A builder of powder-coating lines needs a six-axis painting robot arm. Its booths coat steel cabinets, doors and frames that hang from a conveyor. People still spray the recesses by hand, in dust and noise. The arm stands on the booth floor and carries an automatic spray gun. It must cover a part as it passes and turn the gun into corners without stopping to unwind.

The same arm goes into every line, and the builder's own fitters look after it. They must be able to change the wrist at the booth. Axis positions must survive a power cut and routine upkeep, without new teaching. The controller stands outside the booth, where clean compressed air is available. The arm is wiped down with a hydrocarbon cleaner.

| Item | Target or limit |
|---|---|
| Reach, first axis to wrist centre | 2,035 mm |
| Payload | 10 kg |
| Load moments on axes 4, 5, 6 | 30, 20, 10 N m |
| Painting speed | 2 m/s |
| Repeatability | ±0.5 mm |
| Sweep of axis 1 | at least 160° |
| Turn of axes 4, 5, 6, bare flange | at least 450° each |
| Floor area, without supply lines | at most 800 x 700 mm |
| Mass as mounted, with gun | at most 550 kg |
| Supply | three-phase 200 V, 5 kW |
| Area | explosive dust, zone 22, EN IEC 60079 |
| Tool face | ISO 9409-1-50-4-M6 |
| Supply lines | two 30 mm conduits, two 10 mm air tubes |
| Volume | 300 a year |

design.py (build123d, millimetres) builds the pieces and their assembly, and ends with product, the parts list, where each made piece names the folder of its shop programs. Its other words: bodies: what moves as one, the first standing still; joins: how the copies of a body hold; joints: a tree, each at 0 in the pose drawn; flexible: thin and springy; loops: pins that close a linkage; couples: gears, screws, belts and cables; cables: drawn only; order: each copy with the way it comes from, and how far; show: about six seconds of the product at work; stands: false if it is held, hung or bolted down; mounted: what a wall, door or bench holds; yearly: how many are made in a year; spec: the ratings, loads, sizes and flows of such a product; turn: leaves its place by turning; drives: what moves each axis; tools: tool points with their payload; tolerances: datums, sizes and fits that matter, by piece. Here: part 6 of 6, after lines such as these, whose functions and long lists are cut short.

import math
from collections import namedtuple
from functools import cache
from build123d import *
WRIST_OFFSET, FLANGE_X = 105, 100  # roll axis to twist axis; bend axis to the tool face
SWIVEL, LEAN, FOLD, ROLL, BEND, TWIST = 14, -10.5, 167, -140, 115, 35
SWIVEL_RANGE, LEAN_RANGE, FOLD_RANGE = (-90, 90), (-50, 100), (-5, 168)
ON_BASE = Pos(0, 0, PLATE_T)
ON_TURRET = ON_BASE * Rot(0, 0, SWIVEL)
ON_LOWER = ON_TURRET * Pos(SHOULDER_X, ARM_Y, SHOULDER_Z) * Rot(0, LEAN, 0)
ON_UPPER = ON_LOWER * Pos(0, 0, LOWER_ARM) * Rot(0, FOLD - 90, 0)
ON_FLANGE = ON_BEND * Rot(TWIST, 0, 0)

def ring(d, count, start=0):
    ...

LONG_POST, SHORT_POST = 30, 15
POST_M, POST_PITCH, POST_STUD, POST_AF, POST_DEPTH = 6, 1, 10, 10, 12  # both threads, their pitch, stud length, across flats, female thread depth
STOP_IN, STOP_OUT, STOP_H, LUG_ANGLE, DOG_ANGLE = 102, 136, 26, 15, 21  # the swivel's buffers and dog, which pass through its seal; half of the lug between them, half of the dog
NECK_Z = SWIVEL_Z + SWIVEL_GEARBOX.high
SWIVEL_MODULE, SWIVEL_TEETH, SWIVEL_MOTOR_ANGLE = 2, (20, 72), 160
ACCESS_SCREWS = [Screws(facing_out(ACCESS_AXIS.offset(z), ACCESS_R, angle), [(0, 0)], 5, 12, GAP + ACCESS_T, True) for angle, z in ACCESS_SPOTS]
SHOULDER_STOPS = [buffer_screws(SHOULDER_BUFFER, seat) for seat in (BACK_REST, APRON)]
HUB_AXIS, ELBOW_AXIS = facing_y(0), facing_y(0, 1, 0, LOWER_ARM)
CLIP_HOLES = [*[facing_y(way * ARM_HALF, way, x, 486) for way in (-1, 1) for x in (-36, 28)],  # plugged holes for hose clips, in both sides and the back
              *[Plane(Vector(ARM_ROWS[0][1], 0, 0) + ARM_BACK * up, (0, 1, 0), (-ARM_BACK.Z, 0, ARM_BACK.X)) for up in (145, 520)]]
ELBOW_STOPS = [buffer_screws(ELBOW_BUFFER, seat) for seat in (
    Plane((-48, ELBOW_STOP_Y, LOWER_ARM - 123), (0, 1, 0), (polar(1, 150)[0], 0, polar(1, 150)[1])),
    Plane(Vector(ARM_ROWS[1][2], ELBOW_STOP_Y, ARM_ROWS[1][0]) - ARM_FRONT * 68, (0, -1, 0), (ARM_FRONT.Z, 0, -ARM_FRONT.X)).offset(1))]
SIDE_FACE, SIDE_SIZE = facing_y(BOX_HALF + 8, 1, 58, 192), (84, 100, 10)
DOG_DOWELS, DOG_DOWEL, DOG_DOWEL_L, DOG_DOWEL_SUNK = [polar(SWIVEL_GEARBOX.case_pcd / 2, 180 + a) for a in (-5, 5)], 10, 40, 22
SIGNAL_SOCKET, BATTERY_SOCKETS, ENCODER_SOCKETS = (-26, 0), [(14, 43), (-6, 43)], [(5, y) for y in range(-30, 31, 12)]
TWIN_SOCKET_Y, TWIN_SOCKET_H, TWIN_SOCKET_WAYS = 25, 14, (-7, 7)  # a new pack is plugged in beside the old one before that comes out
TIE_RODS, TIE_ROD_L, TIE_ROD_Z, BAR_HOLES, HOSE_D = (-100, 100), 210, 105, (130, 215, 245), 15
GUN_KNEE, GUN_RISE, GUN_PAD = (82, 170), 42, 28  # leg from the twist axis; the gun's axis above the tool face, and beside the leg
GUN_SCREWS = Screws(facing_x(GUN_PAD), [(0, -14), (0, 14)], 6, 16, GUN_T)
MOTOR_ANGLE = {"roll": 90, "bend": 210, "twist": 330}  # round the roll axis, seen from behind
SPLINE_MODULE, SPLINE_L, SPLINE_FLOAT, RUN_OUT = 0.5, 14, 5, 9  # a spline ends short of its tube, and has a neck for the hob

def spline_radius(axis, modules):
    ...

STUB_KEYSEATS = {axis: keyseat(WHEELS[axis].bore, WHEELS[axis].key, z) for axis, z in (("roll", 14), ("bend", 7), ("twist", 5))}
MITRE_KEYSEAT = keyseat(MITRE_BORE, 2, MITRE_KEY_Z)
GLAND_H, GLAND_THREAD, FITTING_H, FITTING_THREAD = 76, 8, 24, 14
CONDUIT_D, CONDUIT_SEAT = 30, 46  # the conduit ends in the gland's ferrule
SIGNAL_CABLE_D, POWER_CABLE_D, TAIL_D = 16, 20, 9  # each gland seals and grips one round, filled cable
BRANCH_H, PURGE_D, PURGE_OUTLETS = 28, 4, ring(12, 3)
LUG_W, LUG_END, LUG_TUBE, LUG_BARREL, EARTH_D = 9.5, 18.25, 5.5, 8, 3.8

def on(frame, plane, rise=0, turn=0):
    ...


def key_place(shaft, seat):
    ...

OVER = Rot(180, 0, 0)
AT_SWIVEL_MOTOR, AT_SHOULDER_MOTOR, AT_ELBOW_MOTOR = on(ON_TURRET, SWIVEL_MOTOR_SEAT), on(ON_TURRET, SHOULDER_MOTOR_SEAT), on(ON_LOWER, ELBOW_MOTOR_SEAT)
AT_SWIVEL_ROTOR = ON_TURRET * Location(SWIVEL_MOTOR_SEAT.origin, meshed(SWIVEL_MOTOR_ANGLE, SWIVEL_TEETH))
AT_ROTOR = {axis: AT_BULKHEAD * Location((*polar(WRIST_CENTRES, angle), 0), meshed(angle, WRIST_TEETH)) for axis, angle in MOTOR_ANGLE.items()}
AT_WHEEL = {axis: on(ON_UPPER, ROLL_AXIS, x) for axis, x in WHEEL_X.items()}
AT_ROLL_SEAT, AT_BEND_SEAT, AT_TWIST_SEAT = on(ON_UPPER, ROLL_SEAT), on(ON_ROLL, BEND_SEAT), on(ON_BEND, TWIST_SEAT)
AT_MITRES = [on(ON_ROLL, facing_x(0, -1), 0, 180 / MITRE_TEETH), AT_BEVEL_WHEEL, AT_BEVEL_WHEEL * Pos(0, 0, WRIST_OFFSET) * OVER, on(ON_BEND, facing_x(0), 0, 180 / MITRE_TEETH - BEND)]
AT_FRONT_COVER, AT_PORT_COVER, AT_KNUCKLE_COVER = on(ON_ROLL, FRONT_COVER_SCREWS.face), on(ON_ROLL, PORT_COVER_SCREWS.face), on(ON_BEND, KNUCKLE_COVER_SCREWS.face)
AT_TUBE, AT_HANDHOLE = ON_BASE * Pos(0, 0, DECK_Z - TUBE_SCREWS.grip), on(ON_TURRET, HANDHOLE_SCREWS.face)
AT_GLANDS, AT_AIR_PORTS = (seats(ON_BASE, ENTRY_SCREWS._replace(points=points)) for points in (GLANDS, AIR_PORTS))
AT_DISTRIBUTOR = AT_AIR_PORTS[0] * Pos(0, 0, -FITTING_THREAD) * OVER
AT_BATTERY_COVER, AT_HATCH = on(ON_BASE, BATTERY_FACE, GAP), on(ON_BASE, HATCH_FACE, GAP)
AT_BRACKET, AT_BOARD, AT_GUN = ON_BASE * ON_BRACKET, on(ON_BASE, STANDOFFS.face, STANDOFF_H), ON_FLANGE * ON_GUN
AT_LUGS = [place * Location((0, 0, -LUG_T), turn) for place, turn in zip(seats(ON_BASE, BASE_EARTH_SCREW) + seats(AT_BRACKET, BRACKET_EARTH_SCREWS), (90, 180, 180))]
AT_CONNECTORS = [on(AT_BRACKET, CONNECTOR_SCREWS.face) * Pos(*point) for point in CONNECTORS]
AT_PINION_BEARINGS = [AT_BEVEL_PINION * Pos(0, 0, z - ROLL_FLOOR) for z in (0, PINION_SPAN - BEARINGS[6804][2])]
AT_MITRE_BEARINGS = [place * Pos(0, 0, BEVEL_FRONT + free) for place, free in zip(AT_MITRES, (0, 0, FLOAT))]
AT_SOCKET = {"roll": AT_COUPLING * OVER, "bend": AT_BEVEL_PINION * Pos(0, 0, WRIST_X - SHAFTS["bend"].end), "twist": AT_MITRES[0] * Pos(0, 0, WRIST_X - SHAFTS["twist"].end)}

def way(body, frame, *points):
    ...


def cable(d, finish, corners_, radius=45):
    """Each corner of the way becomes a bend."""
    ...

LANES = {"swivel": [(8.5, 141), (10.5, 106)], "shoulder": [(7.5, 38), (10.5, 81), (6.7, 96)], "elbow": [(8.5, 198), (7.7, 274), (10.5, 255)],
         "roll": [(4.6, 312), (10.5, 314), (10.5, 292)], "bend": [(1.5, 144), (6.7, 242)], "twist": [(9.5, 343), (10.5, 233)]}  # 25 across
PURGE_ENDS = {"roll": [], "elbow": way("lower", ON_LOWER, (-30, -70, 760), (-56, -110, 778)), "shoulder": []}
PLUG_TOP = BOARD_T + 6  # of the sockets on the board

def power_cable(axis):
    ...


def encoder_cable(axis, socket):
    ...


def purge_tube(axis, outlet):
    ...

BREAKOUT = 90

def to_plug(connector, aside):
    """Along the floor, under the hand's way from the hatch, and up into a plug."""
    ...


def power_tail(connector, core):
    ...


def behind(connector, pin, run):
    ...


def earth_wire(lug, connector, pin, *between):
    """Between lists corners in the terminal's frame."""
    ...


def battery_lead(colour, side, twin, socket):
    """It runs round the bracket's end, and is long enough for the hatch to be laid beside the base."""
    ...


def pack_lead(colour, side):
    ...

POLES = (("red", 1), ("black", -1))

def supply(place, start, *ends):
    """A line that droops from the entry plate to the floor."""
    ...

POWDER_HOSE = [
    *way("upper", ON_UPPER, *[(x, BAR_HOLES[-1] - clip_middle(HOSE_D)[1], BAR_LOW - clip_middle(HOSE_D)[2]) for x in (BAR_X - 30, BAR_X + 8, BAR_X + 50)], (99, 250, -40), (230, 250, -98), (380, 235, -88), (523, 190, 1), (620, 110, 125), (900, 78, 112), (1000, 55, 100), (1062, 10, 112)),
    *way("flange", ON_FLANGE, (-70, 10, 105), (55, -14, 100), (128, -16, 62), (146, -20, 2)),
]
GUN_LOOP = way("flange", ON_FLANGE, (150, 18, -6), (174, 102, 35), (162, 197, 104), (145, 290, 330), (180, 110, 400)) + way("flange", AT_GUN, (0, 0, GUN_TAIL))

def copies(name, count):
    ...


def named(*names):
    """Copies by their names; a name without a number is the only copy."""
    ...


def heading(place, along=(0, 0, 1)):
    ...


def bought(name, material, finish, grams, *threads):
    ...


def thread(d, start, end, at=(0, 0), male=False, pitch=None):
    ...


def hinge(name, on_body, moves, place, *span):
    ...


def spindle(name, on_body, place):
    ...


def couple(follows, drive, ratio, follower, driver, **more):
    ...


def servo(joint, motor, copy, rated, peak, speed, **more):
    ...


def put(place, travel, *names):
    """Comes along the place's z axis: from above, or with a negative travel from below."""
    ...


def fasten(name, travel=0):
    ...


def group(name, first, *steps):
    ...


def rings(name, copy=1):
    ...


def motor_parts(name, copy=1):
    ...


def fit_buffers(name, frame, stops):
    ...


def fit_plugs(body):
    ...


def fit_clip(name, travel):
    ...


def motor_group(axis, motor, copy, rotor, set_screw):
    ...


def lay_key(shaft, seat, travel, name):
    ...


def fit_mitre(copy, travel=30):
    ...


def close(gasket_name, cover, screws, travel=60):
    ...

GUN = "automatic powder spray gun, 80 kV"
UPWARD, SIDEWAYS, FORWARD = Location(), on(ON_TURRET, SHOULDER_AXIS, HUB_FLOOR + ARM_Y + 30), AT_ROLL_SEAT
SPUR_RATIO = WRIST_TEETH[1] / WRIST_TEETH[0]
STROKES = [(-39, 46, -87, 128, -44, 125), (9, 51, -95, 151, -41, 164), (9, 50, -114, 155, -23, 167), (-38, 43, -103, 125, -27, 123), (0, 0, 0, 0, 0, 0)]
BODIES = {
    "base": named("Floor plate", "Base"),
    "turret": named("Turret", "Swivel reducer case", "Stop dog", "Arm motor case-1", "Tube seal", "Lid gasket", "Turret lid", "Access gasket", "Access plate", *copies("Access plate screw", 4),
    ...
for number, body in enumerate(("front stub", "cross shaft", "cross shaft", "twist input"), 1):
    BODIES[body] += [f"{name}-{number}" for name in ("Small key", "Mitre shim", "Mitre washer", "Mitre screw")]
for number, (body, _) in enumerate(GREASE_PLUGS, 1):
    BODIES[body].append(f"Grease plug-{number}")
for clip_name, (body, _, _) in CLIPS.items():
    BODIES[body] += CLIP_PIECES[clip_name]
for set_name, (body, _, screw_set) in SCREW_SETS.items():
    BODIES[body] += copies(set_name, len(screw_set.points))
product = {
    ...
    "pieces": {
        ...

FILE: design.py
        **{f"{name} clip post": bought(f"male-female hexagon standoff M6 x {height} + {POST_STUD}, {POST_AF} across flats, brass", "brass", "brass", grams,
                                       thread(POST_M, -1.5 * POST_PITCH, -POST_STUD, male=True), thread(POST_M, height, height - POST_DEPTH))
           for name, height, grams in (("Long", LONG_POST, 21.7), ("Short", SHORT_POST, 10.7))},
        "Gun body": bought(GUN, "plastic", "white plastic", 750, *[{**thread(6, 0, 0), "from": [GUN_PAD, 0, z], "to": [GUN_PAD - 14, 0, z]} for _, z in GUN_SCREWS.points]),
        "Gun nozzle": bought(GUN, "plastic", "#232c5c plastic", 110),
    },
    "bodies": BODIES,
    # Liquid gasket seals the screwed metal joints (motors, reducers, sleeves, gear case, bulkhead, forearm); it holds nothing and is left out
    "joins": [
        *[[*named(f"{axis} tube", f"{axis} {end}"), "weld"] for axis in ("Roll", "Bend", "Twist") for end in ("stub", "socket")],  # TIG between centres, then straightened
        *[[*named(*pair), "glue"] for pair in (*[(bearing, "Roll housing") for bearing in copies("Pinion bearing outer", 2)],
                                              ("Mitre bearing outer-1", "Bevel pinion"), ("Guide bearing outer-2", "Bevel pinion"))],  # removable retaining compound; the teeth push them toward their shoulders
        *[[dowel, "Turret-1", "glue"] for dowel in copies("Cover dowel", 2)],  # removable anaerobic retaining compound; they are drawn by their threads
        # Seals and m6 dowels are sold oversize, and the wear rings a thousandth undersize, to be pressed home at 150 C; all are drawn at their nominal size
        *[[*named(*pair), "press"] for pair in (
            ("Swivel seal", "Base"), ("Tube seal", "Turret"), ("Shoulder seal", "Lower arm"), ("Elbow seal", "Wrist motor housing"), ("Sleeve seal-1", "Shoulder cover"), ("Sleeve seal-2", "Elbow cap"),
            ("Gear case seal", "Gear case"), ("Roll seal", "Nose"), ("Duct grommet", "Turret"), ("Cap grommet", "Lower arm"),
            ("Swivel wear ring", "Turret"), ("Stub wear ring", "Roll stub"), ("Roll wear ring", "Roll housing"), ("Roll wheel", "Roll stub"),
            ("Roll shaft bearing outer", "Gear case"), ("Bend shaft bearing outer", "Roll wheel"), ("Twist shaft bearing outer", "Bulkhead"),
            ("Guide bearing inner-1", "Twist stub"), ("Guide bearing inner-2", "Front stub"),
            ("Mitre bearing inner-1", "Front stub"), ("Mitre bearing outer-2", "Bevel wheel"), ("Mitre bearing outer-3", "Bend housing"),
            ("Carrier dowel-1", "Base"), ("Carrier dowel-2", "Lower arm"), ("Carrier dowel-3", "Wrist motor housing"), ("Nose dowel", "Forearm"), ("Twist ring dowel", "Bend housing"),
            *[(pin, host) for k, pin in enumerate(copies("Buffer pin", 4)) for host in ("Base", f"Stop buffer-{k // 2 + 1}")],
            *[(f"{name}-{k}", host) for k in (1, 2) for name, host in (("Pinion bearing inner", "Bevel pinion"), ("Foot dowel", "Floor plate"), ("Cap dowel", "Lower arm"),
                                                                         ("Dog dowel", "Swivel reducer case"), ("Forearm dowel", "Wrist motor housing"), ("Bulkhead dowel", "Wrist motor housing"))])],
    ],
    # The ranges are the bare robot's, set in the controller; the buffers of the first three axes lie just beyond them.
    # With gun and hose fitted the controller narrows the wrist's ranges
    "joints": [
        hinge("swivel", "base", "turret", ON_BASE * Pos(0, 0, NECK_Z), *[end - SWIVEL for end in SWIVEL_RANGE]),
        hinge("shoulder", "turret", "lower", SIDEWAYS, *[end - LEAN for end in LEAN_RANGE]),
        hinge("elbow", "lower", "upper", on(ON_LOWER, ELBOW_AXIS, 20), *[end - FOLD for end in FOLD_RANGE]),
        hinge("roll", "upper", "roll", AT_ROLL_SEAT, -260 - ROLL, 260 - ROLL),
        hinge("bend", "roll", "bend", AT_BEND_SEAT, -270 - BEND, 270 - BEND),
        hinge("twist", "bend", "flange", AT_TWIST_SEAT, -260 - TWIST, 260 - TWIST),
        spindle("swivel input", "turret", ON_TURRET * Pos(0, 0, NECK_Z)), spindle("swivel rotor", "turret", AT_SWIVEL_ROTOR),
        spindle("shoulder rotor", "turret", AT_SHOULDER_MOTOR), spindle("elbow rotor", "lower", AT_ELBOW_MOTOR),
        *[spindle(f"{axis} rotor", "upper", place) for axis, place in AT_ROTOR.items()],
        spindle("roll shaft", "upper", AT_ROLL_SEAT), spindle("bevel pinion", "roll", AT_PINION_BEARINGS[1] * OVER), spindle("bend input", "roll", AT_BEND_SEAT),
        spindle("front stub", "roll", AT_MITRE_BEARINGS[0] * OVER), spindle("cross shaft", "bend", AT_MITRE_BEARINGS[2] * OVER), spindle("twist input", "bend", AT_TWIST_SEAT),
        spindle("bend shaft", "upper", AT_WHEEL["bend"]), spindle("twist shaft", "upper", AT_WHEEL["twist"]), spindle("cross mitre", "roll", AT_MITRE_BEARINGS[1]),
    ],
    "loops": [
        *[{"between": [f"{axis} shaft", driven], "at": list((AT_SOCKET[axis] * Pos(spline_radius(axis, 0), 0, -SPLINE_FLOAT - SPLINE_L / 2)).position), "axis": heading(FORWARD)}
          for axis, driven in (("bend", "bevel pinion"), ("twist", "front stub"))],
        {"between": ["cross mitre", "cross shaft"], "at": list(key_place(AT_MITRES[1], MITRE_KEYSEAT).position), "axis": heading(AT_MITRES[1])},
    ],
    "couples": [
        couple("swivel input", "swivel", -36, "Swivel reducer input", "Swivel reducer carrier", unit=True),
        couple("swivel rotor", "swivel input", -SWIVEL_TEETH[1] / SWIVEL_TEETH[0], "Swivel pinion", "Swivel gear"),
        couple("shoulder rotor", "shoulder", 161, "Shoulder reducer input", "Shoulder reducer carrier", unit=True),
        couple("elbow rotor", "elbow", -141, "Elbow reducer input", "Elbow reducer carrier", unit=True),
        couple("roll shaft", "roll", -50, "Roll wave generator", "Roll reducer output", unit=True),
        couple("bend input", "bend", -50, "Bend wave generator", "Bend reducer output", unit=True),
        couple("twist input", "twist", -50, "Twist wave generator", "Twist reducer output", unit=True),
        couple("bevel pinion", "bend input", 1, "Bevel pinion", "Bevel wheel"),
        couple("cross shaft", "twist input", 1, "Mitre gear-3", "Mitre gear-4"),
        couple("front stub", "cross mitre", 1, "Mitre gear-1", "Mitre gear-2"),
        *[couple(f"{axis} rotor", f"{axis} shaft", SPUR_RATIO, f"{axis.title()} pinion", f"{axis.title()} wheel") for axis in MOTOR_ANGLE],
    ],
    "drives": [
        servo("swivel", "Arm", 1, 500, 1500, 135), servo("shoulder", "Shoulder", 1, 1225, 3000, 125), servo("elbow", "Arm", 2, 410, 1020, 125),
        servo("roll", "Wrist", 1, 39, 98, 380), servo("bend", "Wrist", 2, 25, 56, 380, **{"with": "roll"}), servo("twist", "Wrist", 3, 16, 34, 460, **{"with": "bend"}),
    ],
    "tools": [{"on": "Tool flange-1", "at": list((ON_FLANGE * Pos(FLANGE_X, 0, 0)).position), "payload_kg": 10}],
    # The controller stands outside the booth, with the breakers of all rails; its two-channel circuit of stop buttons and booth door and the purge unit's pressure switch cut the drives and drop the brakes.
    # 200 V three-phase from six servo drives, by one cable in the power conduit and three connectors, one cable with earth core to each motor:
    #   shoulder 18 A (56 peak) on 2.5 mm2: power connector 1, two 46 A poles a phase, and earth (7 of 7 poles);
    #   swivel and elbow 10 A (28 peak) on 1.5 mm2: power connector 2, one 46 A pole a phase, and earth (7 of 7);
    #   roll, bend and twist 2.8 A (8.5 peak) on 0.5 mm2: the wrist connector, 13 A poles for nine phases, three earth cores and twelve brake cores (24 of 24).
    # 24 V, 3 A from the controller's six brake outputs, by the wrist connector, on two more cores of each motor cable.
    # 5 V, 0.7 A and six data pairs from the drives' encoder inputs, by the signal conduit and the signal connector to J1 of the encoder board; J2 to J7 feed one encoder each.
    # 3.6 V, 1 mA from the encoder battery, by either way of the twin socket to J8 or J9, each with its blocking diode, keeps the turn counts, on two more cores of each encoder cable.
    #   The resistor potted in the pack holds a short circuit anywhere outside it to 36 mA.
    # Earth: 6 mm2 from one power connector to a screw of its own in the base, and from the other to one in the bracket; the three large motors' earth cores end at a third. The motors' earth cores bond the links.
    # Purge air from the purge unit's regulator splits into three tubes, to the wrist, elbow and shoulder motors, flows back through all chambers and leaves by the second fitting.
    # The unit holds the chambers at 0.1 bar; its relief valve, ahead of the exhaust valve and the switches, opens at 0.2 bar, which pushes on a sleeve seal with 70 N.
    "cables": [
        *[power_cable(axis) for axis in LANES],
        *[encoder_cable(axis, socket) for axis, socket in zip(LANES, ENCODER_SOCKETS)],
        *[purge_tube(axis, outlet) for axis, outlet in zip(PURGE_ENDS, PURGE_OUTLETS)],
        cable(POWER_CABLE_D, "black rubber", way("base", AT_GLANDS[1], (0, 0, CONDUIT_SEAT), (0, 0, -BREAKOUT))),
        *[power_tail(k, core) for k, core in enumerate(ring(POWER_CABLE_D - TAIL_D, 3, -30))],
        cable(SIGNAL_CABLE_D, "black rubber", way("base", AT_GLANDS[0], (0, 0, CONDUIT_SEAT), (0, 0, -150)) + to_plug(3, 66), 55),
        cable(8, "grey rubber", behind(3, (0, 0), 49) + way("base", AT_BOARD, (*SIGNAL_SOCKET, PLUG_TOP))),
        *[cable(3, "black rubber", behind(2, (11, pin), 18 - 6 * k) + behind(k, (11, 6), 18 - 6 * k)[::-1], 15) for k, pin in enumerate((4, -4))],  # the large motors' brake cores
        *[battery_lead(*pole, twin, socket) for twin, socket in zip(TWIN_SOCKET_WAYS, BATTERY_SOCKETS) for pole in POLES], *[pack_lead(*pole) for pole in POLES],
        earth_wire(AT_LUGS[0], 0, (12, -4), (LUG_END + 16, 0, 34)), earth_wire(AT_LUGS[1], 1, (-12, 8), (LUG_END + 20, 0, 45)), earth_wire(AT_LUGS[2], 1, (-12, -8), (LUG_END + 20, 0, 45)),
        cable(CONDUIT_D, "#b3b0a0 plastic", supply(AT_GLANDS[0], CONDUIT_SEAT, (-256, -320, 110), (-285, -470, 16), (-300, -600, 16)), 120),
        cable(CONDUIT_D, "#b3b0a0 plastic", supply(AT_GLANDS[1], CONDUIT_SEAT, (-220, -320, 90), (-240, -460, 16), (-262, -600, 16)), 120),
        cable(10, "black plastic", supply(AT_AIR_PORTS[0], FITTING_H, (-196, -330, 65), (-205, -440, 6), (-236, -600, 6)), 90),
        cable(10, "black plastic", supply(AT_AIR_PORTS[1], FITTING_H, (-200, -330, 48), (-194, -440, 6), (-224, -600, 6)), 90),
        cable(HOSE_D, "dark grey rubber", POWDER_HOSE + GUN_LOOP[:1], 200),
        cable(24, "#b9b9b0 plastic", GUN_LOOP, 120),
    ],
    # The harness is drawn in link by link, before each clip, grommet and cover; it has no step here
    "order": [
        group("swivel reducer", ("Swivel reducer case", "Swivel reducer carrier", "Swivel reducer input"), put(UPWARD, -50, *copies("Dog dowel", 2)), put(UPWARD, 30, "Swivel gear"), fasten("Swivel gear screw")),
        group("turret", ["Turret"], put(UPWARD, -50, "Swivel wear ring"), put(UPWARD, -90, "Tube seal"), put(UPWARD, -110, "@swivel reducer"), fasten("Swivel case screw"), put(UPWARD, -40, "Stop dog"), fasten("Dog screw"),
              *fit_plugs("turret"), *fit_buffers("Shoulder", ON_TURRET, SHOULDER_STOPS)),
        group("cable tube", ["Cable tube"], put(UPWARD, 170, "Tube O-ring")),
        group("bracket", ["Connector bracket"], put(AT_LUGS[1], 40, "Earth terminal-2", "Earth terminal-3"), fasten("Bracket earth screw")),
        group("bottom cover", ["Bottom cover"], put(UPWARD, 20, "@bracket"), fasten("Bracket screw"), put(AT_BOARD, 20, *copies("Standoff", 4)), put(AT_BOARD, 20, "Encoder board"), fasten("Board screw"),
              *fit_clip("base", 40)),
        group("entry plate", ["Entry plate"], put(AT_GLANDS[0], 30, *copies("Purge fitting", 2)), put(AT_GLANDS[0], 40, *copies("Cable gland", 2), "Signal gland seal", "Power gland seal"),
              put(AT_GLANDS[0], -20, *copies("Gland locknut", 2), *copies("Fitting locknut", 2)), put(AT_DISTRIBUTOR, 20, "Purge distributor")),
        group("battery cover", ["Battery cover"], put(AT_BATTERY_COVER, -20, "Twin socket"), fasten("Twin socket screw"), put(AT_BATTERY_COVER, -20, "Encoder battery"), fasten("Battery screw")),
        group("pedestal", ["Base"], put(UPWARD, 110, *copies("Buffer pin", 4), "Carrier dowel-1"), put(UPWARD, 110, *copies("Stop buffer", 2)), put(UPWARD, 110, "Buffer keeper"), fasten("Buffer keeper screw", 110),
              *fit_plugs("base"), put(UPWARD, 40, "Swivel seal"), put(UPWARD, 20, "Swivel ring"), fasten("Ring screw"),
              put(UPWARD, 120, "@turret"), fasten("Swivel carrier screw", 200), put(UPWARD, -320, "@cable tube"), fasten("Tube screw", 160),
              put(UPWARD, -160, "Earth terminal-1"), fasten("Base earth screw", 160), *close("Bottom gasket", "@bottom cover", "Bottom cover screw", 110),
              put(AT_CONNECTORS[0], 170, *copies("Power connector", 2), "Wrist connector", "Signal connector"), fasten("Connector screw", 170),
              *close("Entry gasket", "@entry plate", "Entry plate screw", 140), *close("Hatch gasket", "Hatch", "Hatch screw"), *close("Battery gasket", "@battery cover", "Battery cover screw")),
        motor_group("swivel", "Arm", 1, AT_SWIVEL_ROTOR, 1),
        *[motor_group(axis, "Wrist", k, AT_ROTOR[axis], k + 1) for k, axis in enumerate(MOTOR_ANGLE, 1)],
        group("lower arm", ["Lower arm"], put(SIDEWAYS, 70, "Shoulder seal"), put(SIDEWAYS, 80, "Carrier dowel-2", *copies("Cap dowel", 2)), *fit_buffers("Elbow", ON_LOWER, ELBOW_STOPS),
              *fit_plugs("lower"), *[put(on(ON_LOWER, face), 20, f"Blanking screw-{k}") for k, face in enumerate(CLIP_HOLES, 1)]),
        group("shoulder cover", ["Shoulder cover"], put(SIDEWAYS, 30, "Sleeve seal-1")),
        group("elbow cap", ["Elbow cap"], put(SIDEWAYS, -30, "Sleeve seal-2")),

        *[group(f"{axis.lower()} shaft", [f"{axis} tube"], put(FORWARD, -20, f"{axis} stub"), put(FORWARD, 20, f"{axis} socket"), *more)
          for axis, more in (("Roll", [put(FORWARD, -50, "Stub wear ring")]), ("Bend", []), ("Twist", [put(FORWARD, -100, *rings("Guide", 1))]))],
        group("roll drive", ("Roll reducer case", "Roll reducer output", "Roll wave generator"), put(FORWARD, -20, "Roll coupling"), fasten("Roll coupling screw", 40)),
        group("front stub", ["Front stub"], put(FORWARD, -70, *rings("Guide", 2)), put(FORWARD, 30, *rings("Mitre")), *fit_mitre(1)),
        group("bevel pinion", ["Bevel pinion"], put(FORWARD, -70, *rings("Pinion", 1)), put(FORWARD, -70, "Pinion spacer"), put(FORWARD, -50, *rings("Pinion", 2)), put(FORWARD, 120, "@front stub")),
        group("bevel wheel", ["Bevel wheel"], put(AT_BEND_SEAT, -20, *rings("Mitre", 2))),
        group("bend drive", ("Bend reducer case", "Bend reducer output", "Bend wave generator"), put(AT_BEND_SEAT, -20, "Wheel shim"), put(AT_BEND_SEAT, -30, "@bevel wheel"), fasten("Bevel wheel screw"),
              put(AT_BEND_SEAT, 70, "Cross shaft"), *fit_mitre(2)),
        group("twist drive", ("Twist reducer case", "Twist reducer output", "Twist wave generator"), put(AT_TWIST_SEAT, -30, "Twist coupling"), fasten("Twist coupling screw"), *fit_mitre(4)),
        group("roll wheel", ["Roll wheel"], put(FORWARD, -20, *rings("Bend shaft"))),
        group("bulkhead", ["Bulkhead"], put(FORWARD, 20, *rings("Twist shaft")), put(FORWARD, -30, "Short clip post-2")),
        # The gear case and its shafts are built on the bench, where the roll shaft stands on its socket while its wheel is pressed on.
        group("gear case", ["Gear case"], put(FORWARD, -70, *rings("Roll shaft")), put(FORWARD, -70, *copies("Keeper washer", 3)), fasten("Keeper screw", 70), put(FORWARD, 20, "Gear case seal"),
              put(FORWARD, 50, "@roll shaft"), lay_key(AT_WHEEL["roll"], STUB_KEYSEATS["roll"], 70, "Large key-1"), put(FORWARD, -70, "@roll wheel"),
              put(FORWARD, 730, "@bend shaft"), lay_key(AT_WHEEL["bend"], STUB_KEYSEATS["bend"], 50, "Large key-2"), *[put(FORWARD, -50, f"Bend {name}") for name in ("wheel", "shim", "circlip")],
              put(FORWARD, 820, "@twist shaft"), put(FORWARD, -40, "Thrust washer"), lay_key(AT_WHEEL["twist"], STUB_KEYSEATS["twist"], 40, "Small key-5"),
              *[put(FORWARD, -40, f"Twist {name}") for name in ("wheel", "shim", "circlip")]),
        group("nose", ["Nose"], put(FORWARD, 20, "Roll seal")),
        group("roll housing", ["Roll housing"], put(FORWARD, -40, "Roll wear ring")),
        group("bend housing", ["Bend housing"], put(AT_BEND_SEAT, 80, *rings("Mitre", 3))),
        *[group(f"{name.lower()} cover", [f"{name} cover"], put(place, -15, f"{name} O-ring")) for name, place in (("Front", AT_FRONT_COVER), ("Port", AT_PORT_COVER), ("Knuckle", AT_KNUCKLE_COVER), ("Handhole", AT_HANDHOLE))],
        group("upper arm", ["Wrist motor housing"], put(SIDEWAYS, -140, "Elbow seal", "Carrier dowel-3"), *fit_plugs("upper"),
              put(FORWARD, 40, *copies("Forearm dowel", 2)), put(FORWARD, 40, "Forearm"), put(FORWARD, -330, *copies("Forearm washer", 5)), fasten("Forearm screw", 330), put(FORWARD, 20, "Nose dowel"),
              put(FORWARD, -120, *copies("Bulkhead dowel", 2)), put(FORWARD, -900, "@gear case"), put(FORWARD, -100, "@bulkhead"), fasten("Bulkhead screw", 120),
              put(FORWARD, 110, "@roll drive"), put(FORWARD, 50, "@nose"), fasten("Nose screw", 70), put(FORWARD, 50, "@roll housing"), fasten("Roll output screw", 170),
              put(FORWARD, 150, "Pinion shim"), put(FORWARD, 190, "@bevel pinion"), *[put(FORWARD, -210, f"@{axis} motor") for axis in MOTOR_ANGLE], fasten("Wrist motor screw", 170),
              put(AT_BEND_SEAT, 60, "@bend drive"), put(AT_BEND_SEAT, 50, "Bend ring"), fasten("Bend ring screw"), put(AT_BEND_SEAT, 40, "@bend housing"), fasten("Bend output screw", 90), *fit_mitre(3, 80),
              put(AT_TWIST_SEAT, 20, "Twist ring dowel"), put(AT_TWIST_SEAT, 70, "@twist drive"), put(AT_TWIST_SEAT, 30, "Twist ring"), fasten("Twist ring screw"), put(AT_TWIST_SEAT, 20, "Tool flange"), fasten("Flange screw"),
              put(AT_FRONT_COVER, 20, "@front cover"), fasten("Front cover screw"), put(AT_PORT_COVER, 20, "@port cover"), fasten("Port cover screw"),
              put(AT_KNUCKLE_COVER, 20, "@knuckle cover"), fasten("Knuckle cover screw"), *fit_plugs("roll"), *fit_plugs("bend")),
        group("hose bracket", ["Hose bar-1"], put(ON_UPPER, -20, "Hose clip"), fasten("Clip screw"), put(ON_UPPER, 20, "Clip nut"), put(ON_UPPER, 30, *copies("Tie rod", 2)), put(ON_UPPER, -20, *copies("Tie rod nut", 2))),

        {"put": ["Floor plate-1"]},
        put(UPWARD, 70, *copies("Anchor stud", 4), *copies("Levelling screw", 8), *copies("Foot dowel", 2)), put(UPWARD, 40, *copies("Anchor nut", 4), *copies("Levelling nut", 8)),
        put(UPWARD, 50, "@pedestal"),
        *[{"put": copies(name, 4)[k:k + 2], "path": [[0, 0, 70], [out, 0, 0]]} for name in ("Foot washer", "Foot screw") for k, out in ((0, 200), (2, -200))],
        put(UPWARD, 190, "@swivel motor"), fasten("Swivel motor screw", 200), *fit_clip("shoulder", 140), *fit_clip("arm", 140),
        # The input pinions of shoulder and elbow go in and out on their motors' shafts; they are listed with the reducers that they are sold with
        put(SIDEWAYS, -320, "Shoulder reducer case", "Shoulder reducer carrier", "Shoulder reducer input"), fasten("Shoulder case screw"),
        put(SIDEWAYS, 150, *motor_parts("Shoulder")), fasten("Shoulder motor screw", 200), fasten("Shoulder pinion screw", 300),
        put(SIDEWAYS, -320, "@lower arm"), put(SIDEWAYS, -120, "Shoulder clamp ring"), fasten("Shoulder carrier screw", 150), put(SIDEWAYS, -30, "Cable sleeve-1"), fasten("Shoulder sleeve screw"),
        # The shoulder cover goes onto its sleeve with its arm raised clear of gasket and harness, and is then swung down.
        put(UPWARD, 30, "Duct grommet"), put(UPWARD, 20, "Duct gasket"), {**put(SIDEWAYS, -110, "@shoulder cover"), "turn": {"at": list(SIDEWAYS.position), "axis": heading(SIDEWAYS), "angle": 25}},
        put(UPWARD, 70, *copies("Cover dowel", 2)), fasten("Shoulder cover screw", 70), put(UPWARD, 80, "Long eye bolt", "Eye bolt"),
        put(SIDEWAYS, 140, "Elbow reducer case", "Elbow reducer carrier", "Elbow reducer input"), fasten("Elbow case screw", 130),
        put(SIDEWAYS, -150, *motor_parts("Arm", 2)), fasten("Elbow motor screw", 200), fasten("Elbow pinion screw", 120),
        put(SIDEWAYS, 260, "@upper arm"), put(SIDEWAYS, 60, "Elbow clamp ring"), fasten("Elbow carrier screw", 80), put(SIDEWAYS, 30, "Cable sleeve-2"), fasten("Elbow sleeve screw"),
        *fit_clip("elbow", 100), put(on(ON_UPPER, SIDE_FACE), 90, "Wrist clip"), put(FORWARD, -170, "Harness clip screw-5"),
        put(SIDEWAYS, 30, "Cap grommet"), *close("Cap gasket", "@elbow cap", "Cap screw", 70), *close("Dome gasket", "Elbow dome", "Dome screw", 130), *close("Side gasket", "Side cover", "Side cover screw"),
        *close("Rear gasket", "Rear cover", "Rear cover screw", 170), *close("Motor cover gasket", "Motor cover", "Motor cover screw", 140), *close("Lid gasket", "Turret lid", "Lid screw", 100),
        put(AT_HANDHOLE, 30, "@handhole cover"), fasten("Handhole screw"), *[put(AT_HANDHOLE, 60, name) for name in ("Access gasket", "Access plate")],
        *[put(on(ON_TURRET, s.face), 30, f"Access plate screw-{k}") for k, s in enumerate(ACCESS_SCREWS, 1)],
        put(FORWARD, -60, "@hose bracket"), put(ON_UPPER, 70, "Hose bar-2"), put(ON_UPPER, 70, "Tie rod nut-3", "Tie rod nut-4"),
        put(AT_TWIST_SEAT, 20, "Gun bracket"), fasten("Tool screw"), put(on(AT_GUN, GUN_SCREWS.face), -30, "Gun body", "Gun nozzle"), fasten("Gun screw"),
    ],
    "show": [{"move": dict(zip(LANES, pose)), "seconds": 1.3} for pose in STROKES],
    # Both dowels of the dog carry its blow, so it has two round holes, which are reamed in one set-up to a close position.
    "tolerances": {"Stop dog": {"general": "ISO 2768-mK", "datums": [[-STOP_OUT + 5, 0, 0], [*DOG_DOWELS[0], DOG_DOWEL_SUNK / 2]],
                                "features": [{"at": [*p, DOG_DOWEL_SUNK / 2], "size": "H7", "position": 0.02} for p in DOG_DOWELS]}},
    "stands": False,
    "mounted": named("Floor plate", *copies("Anchor stud", 4)),
    "spec": {"grams": 462000, "volts": 200, "watts": 5000, "mates": [["Tool flange-1", "PCD 50"]]},  # 370 kg, and 92 for the floor plate
}
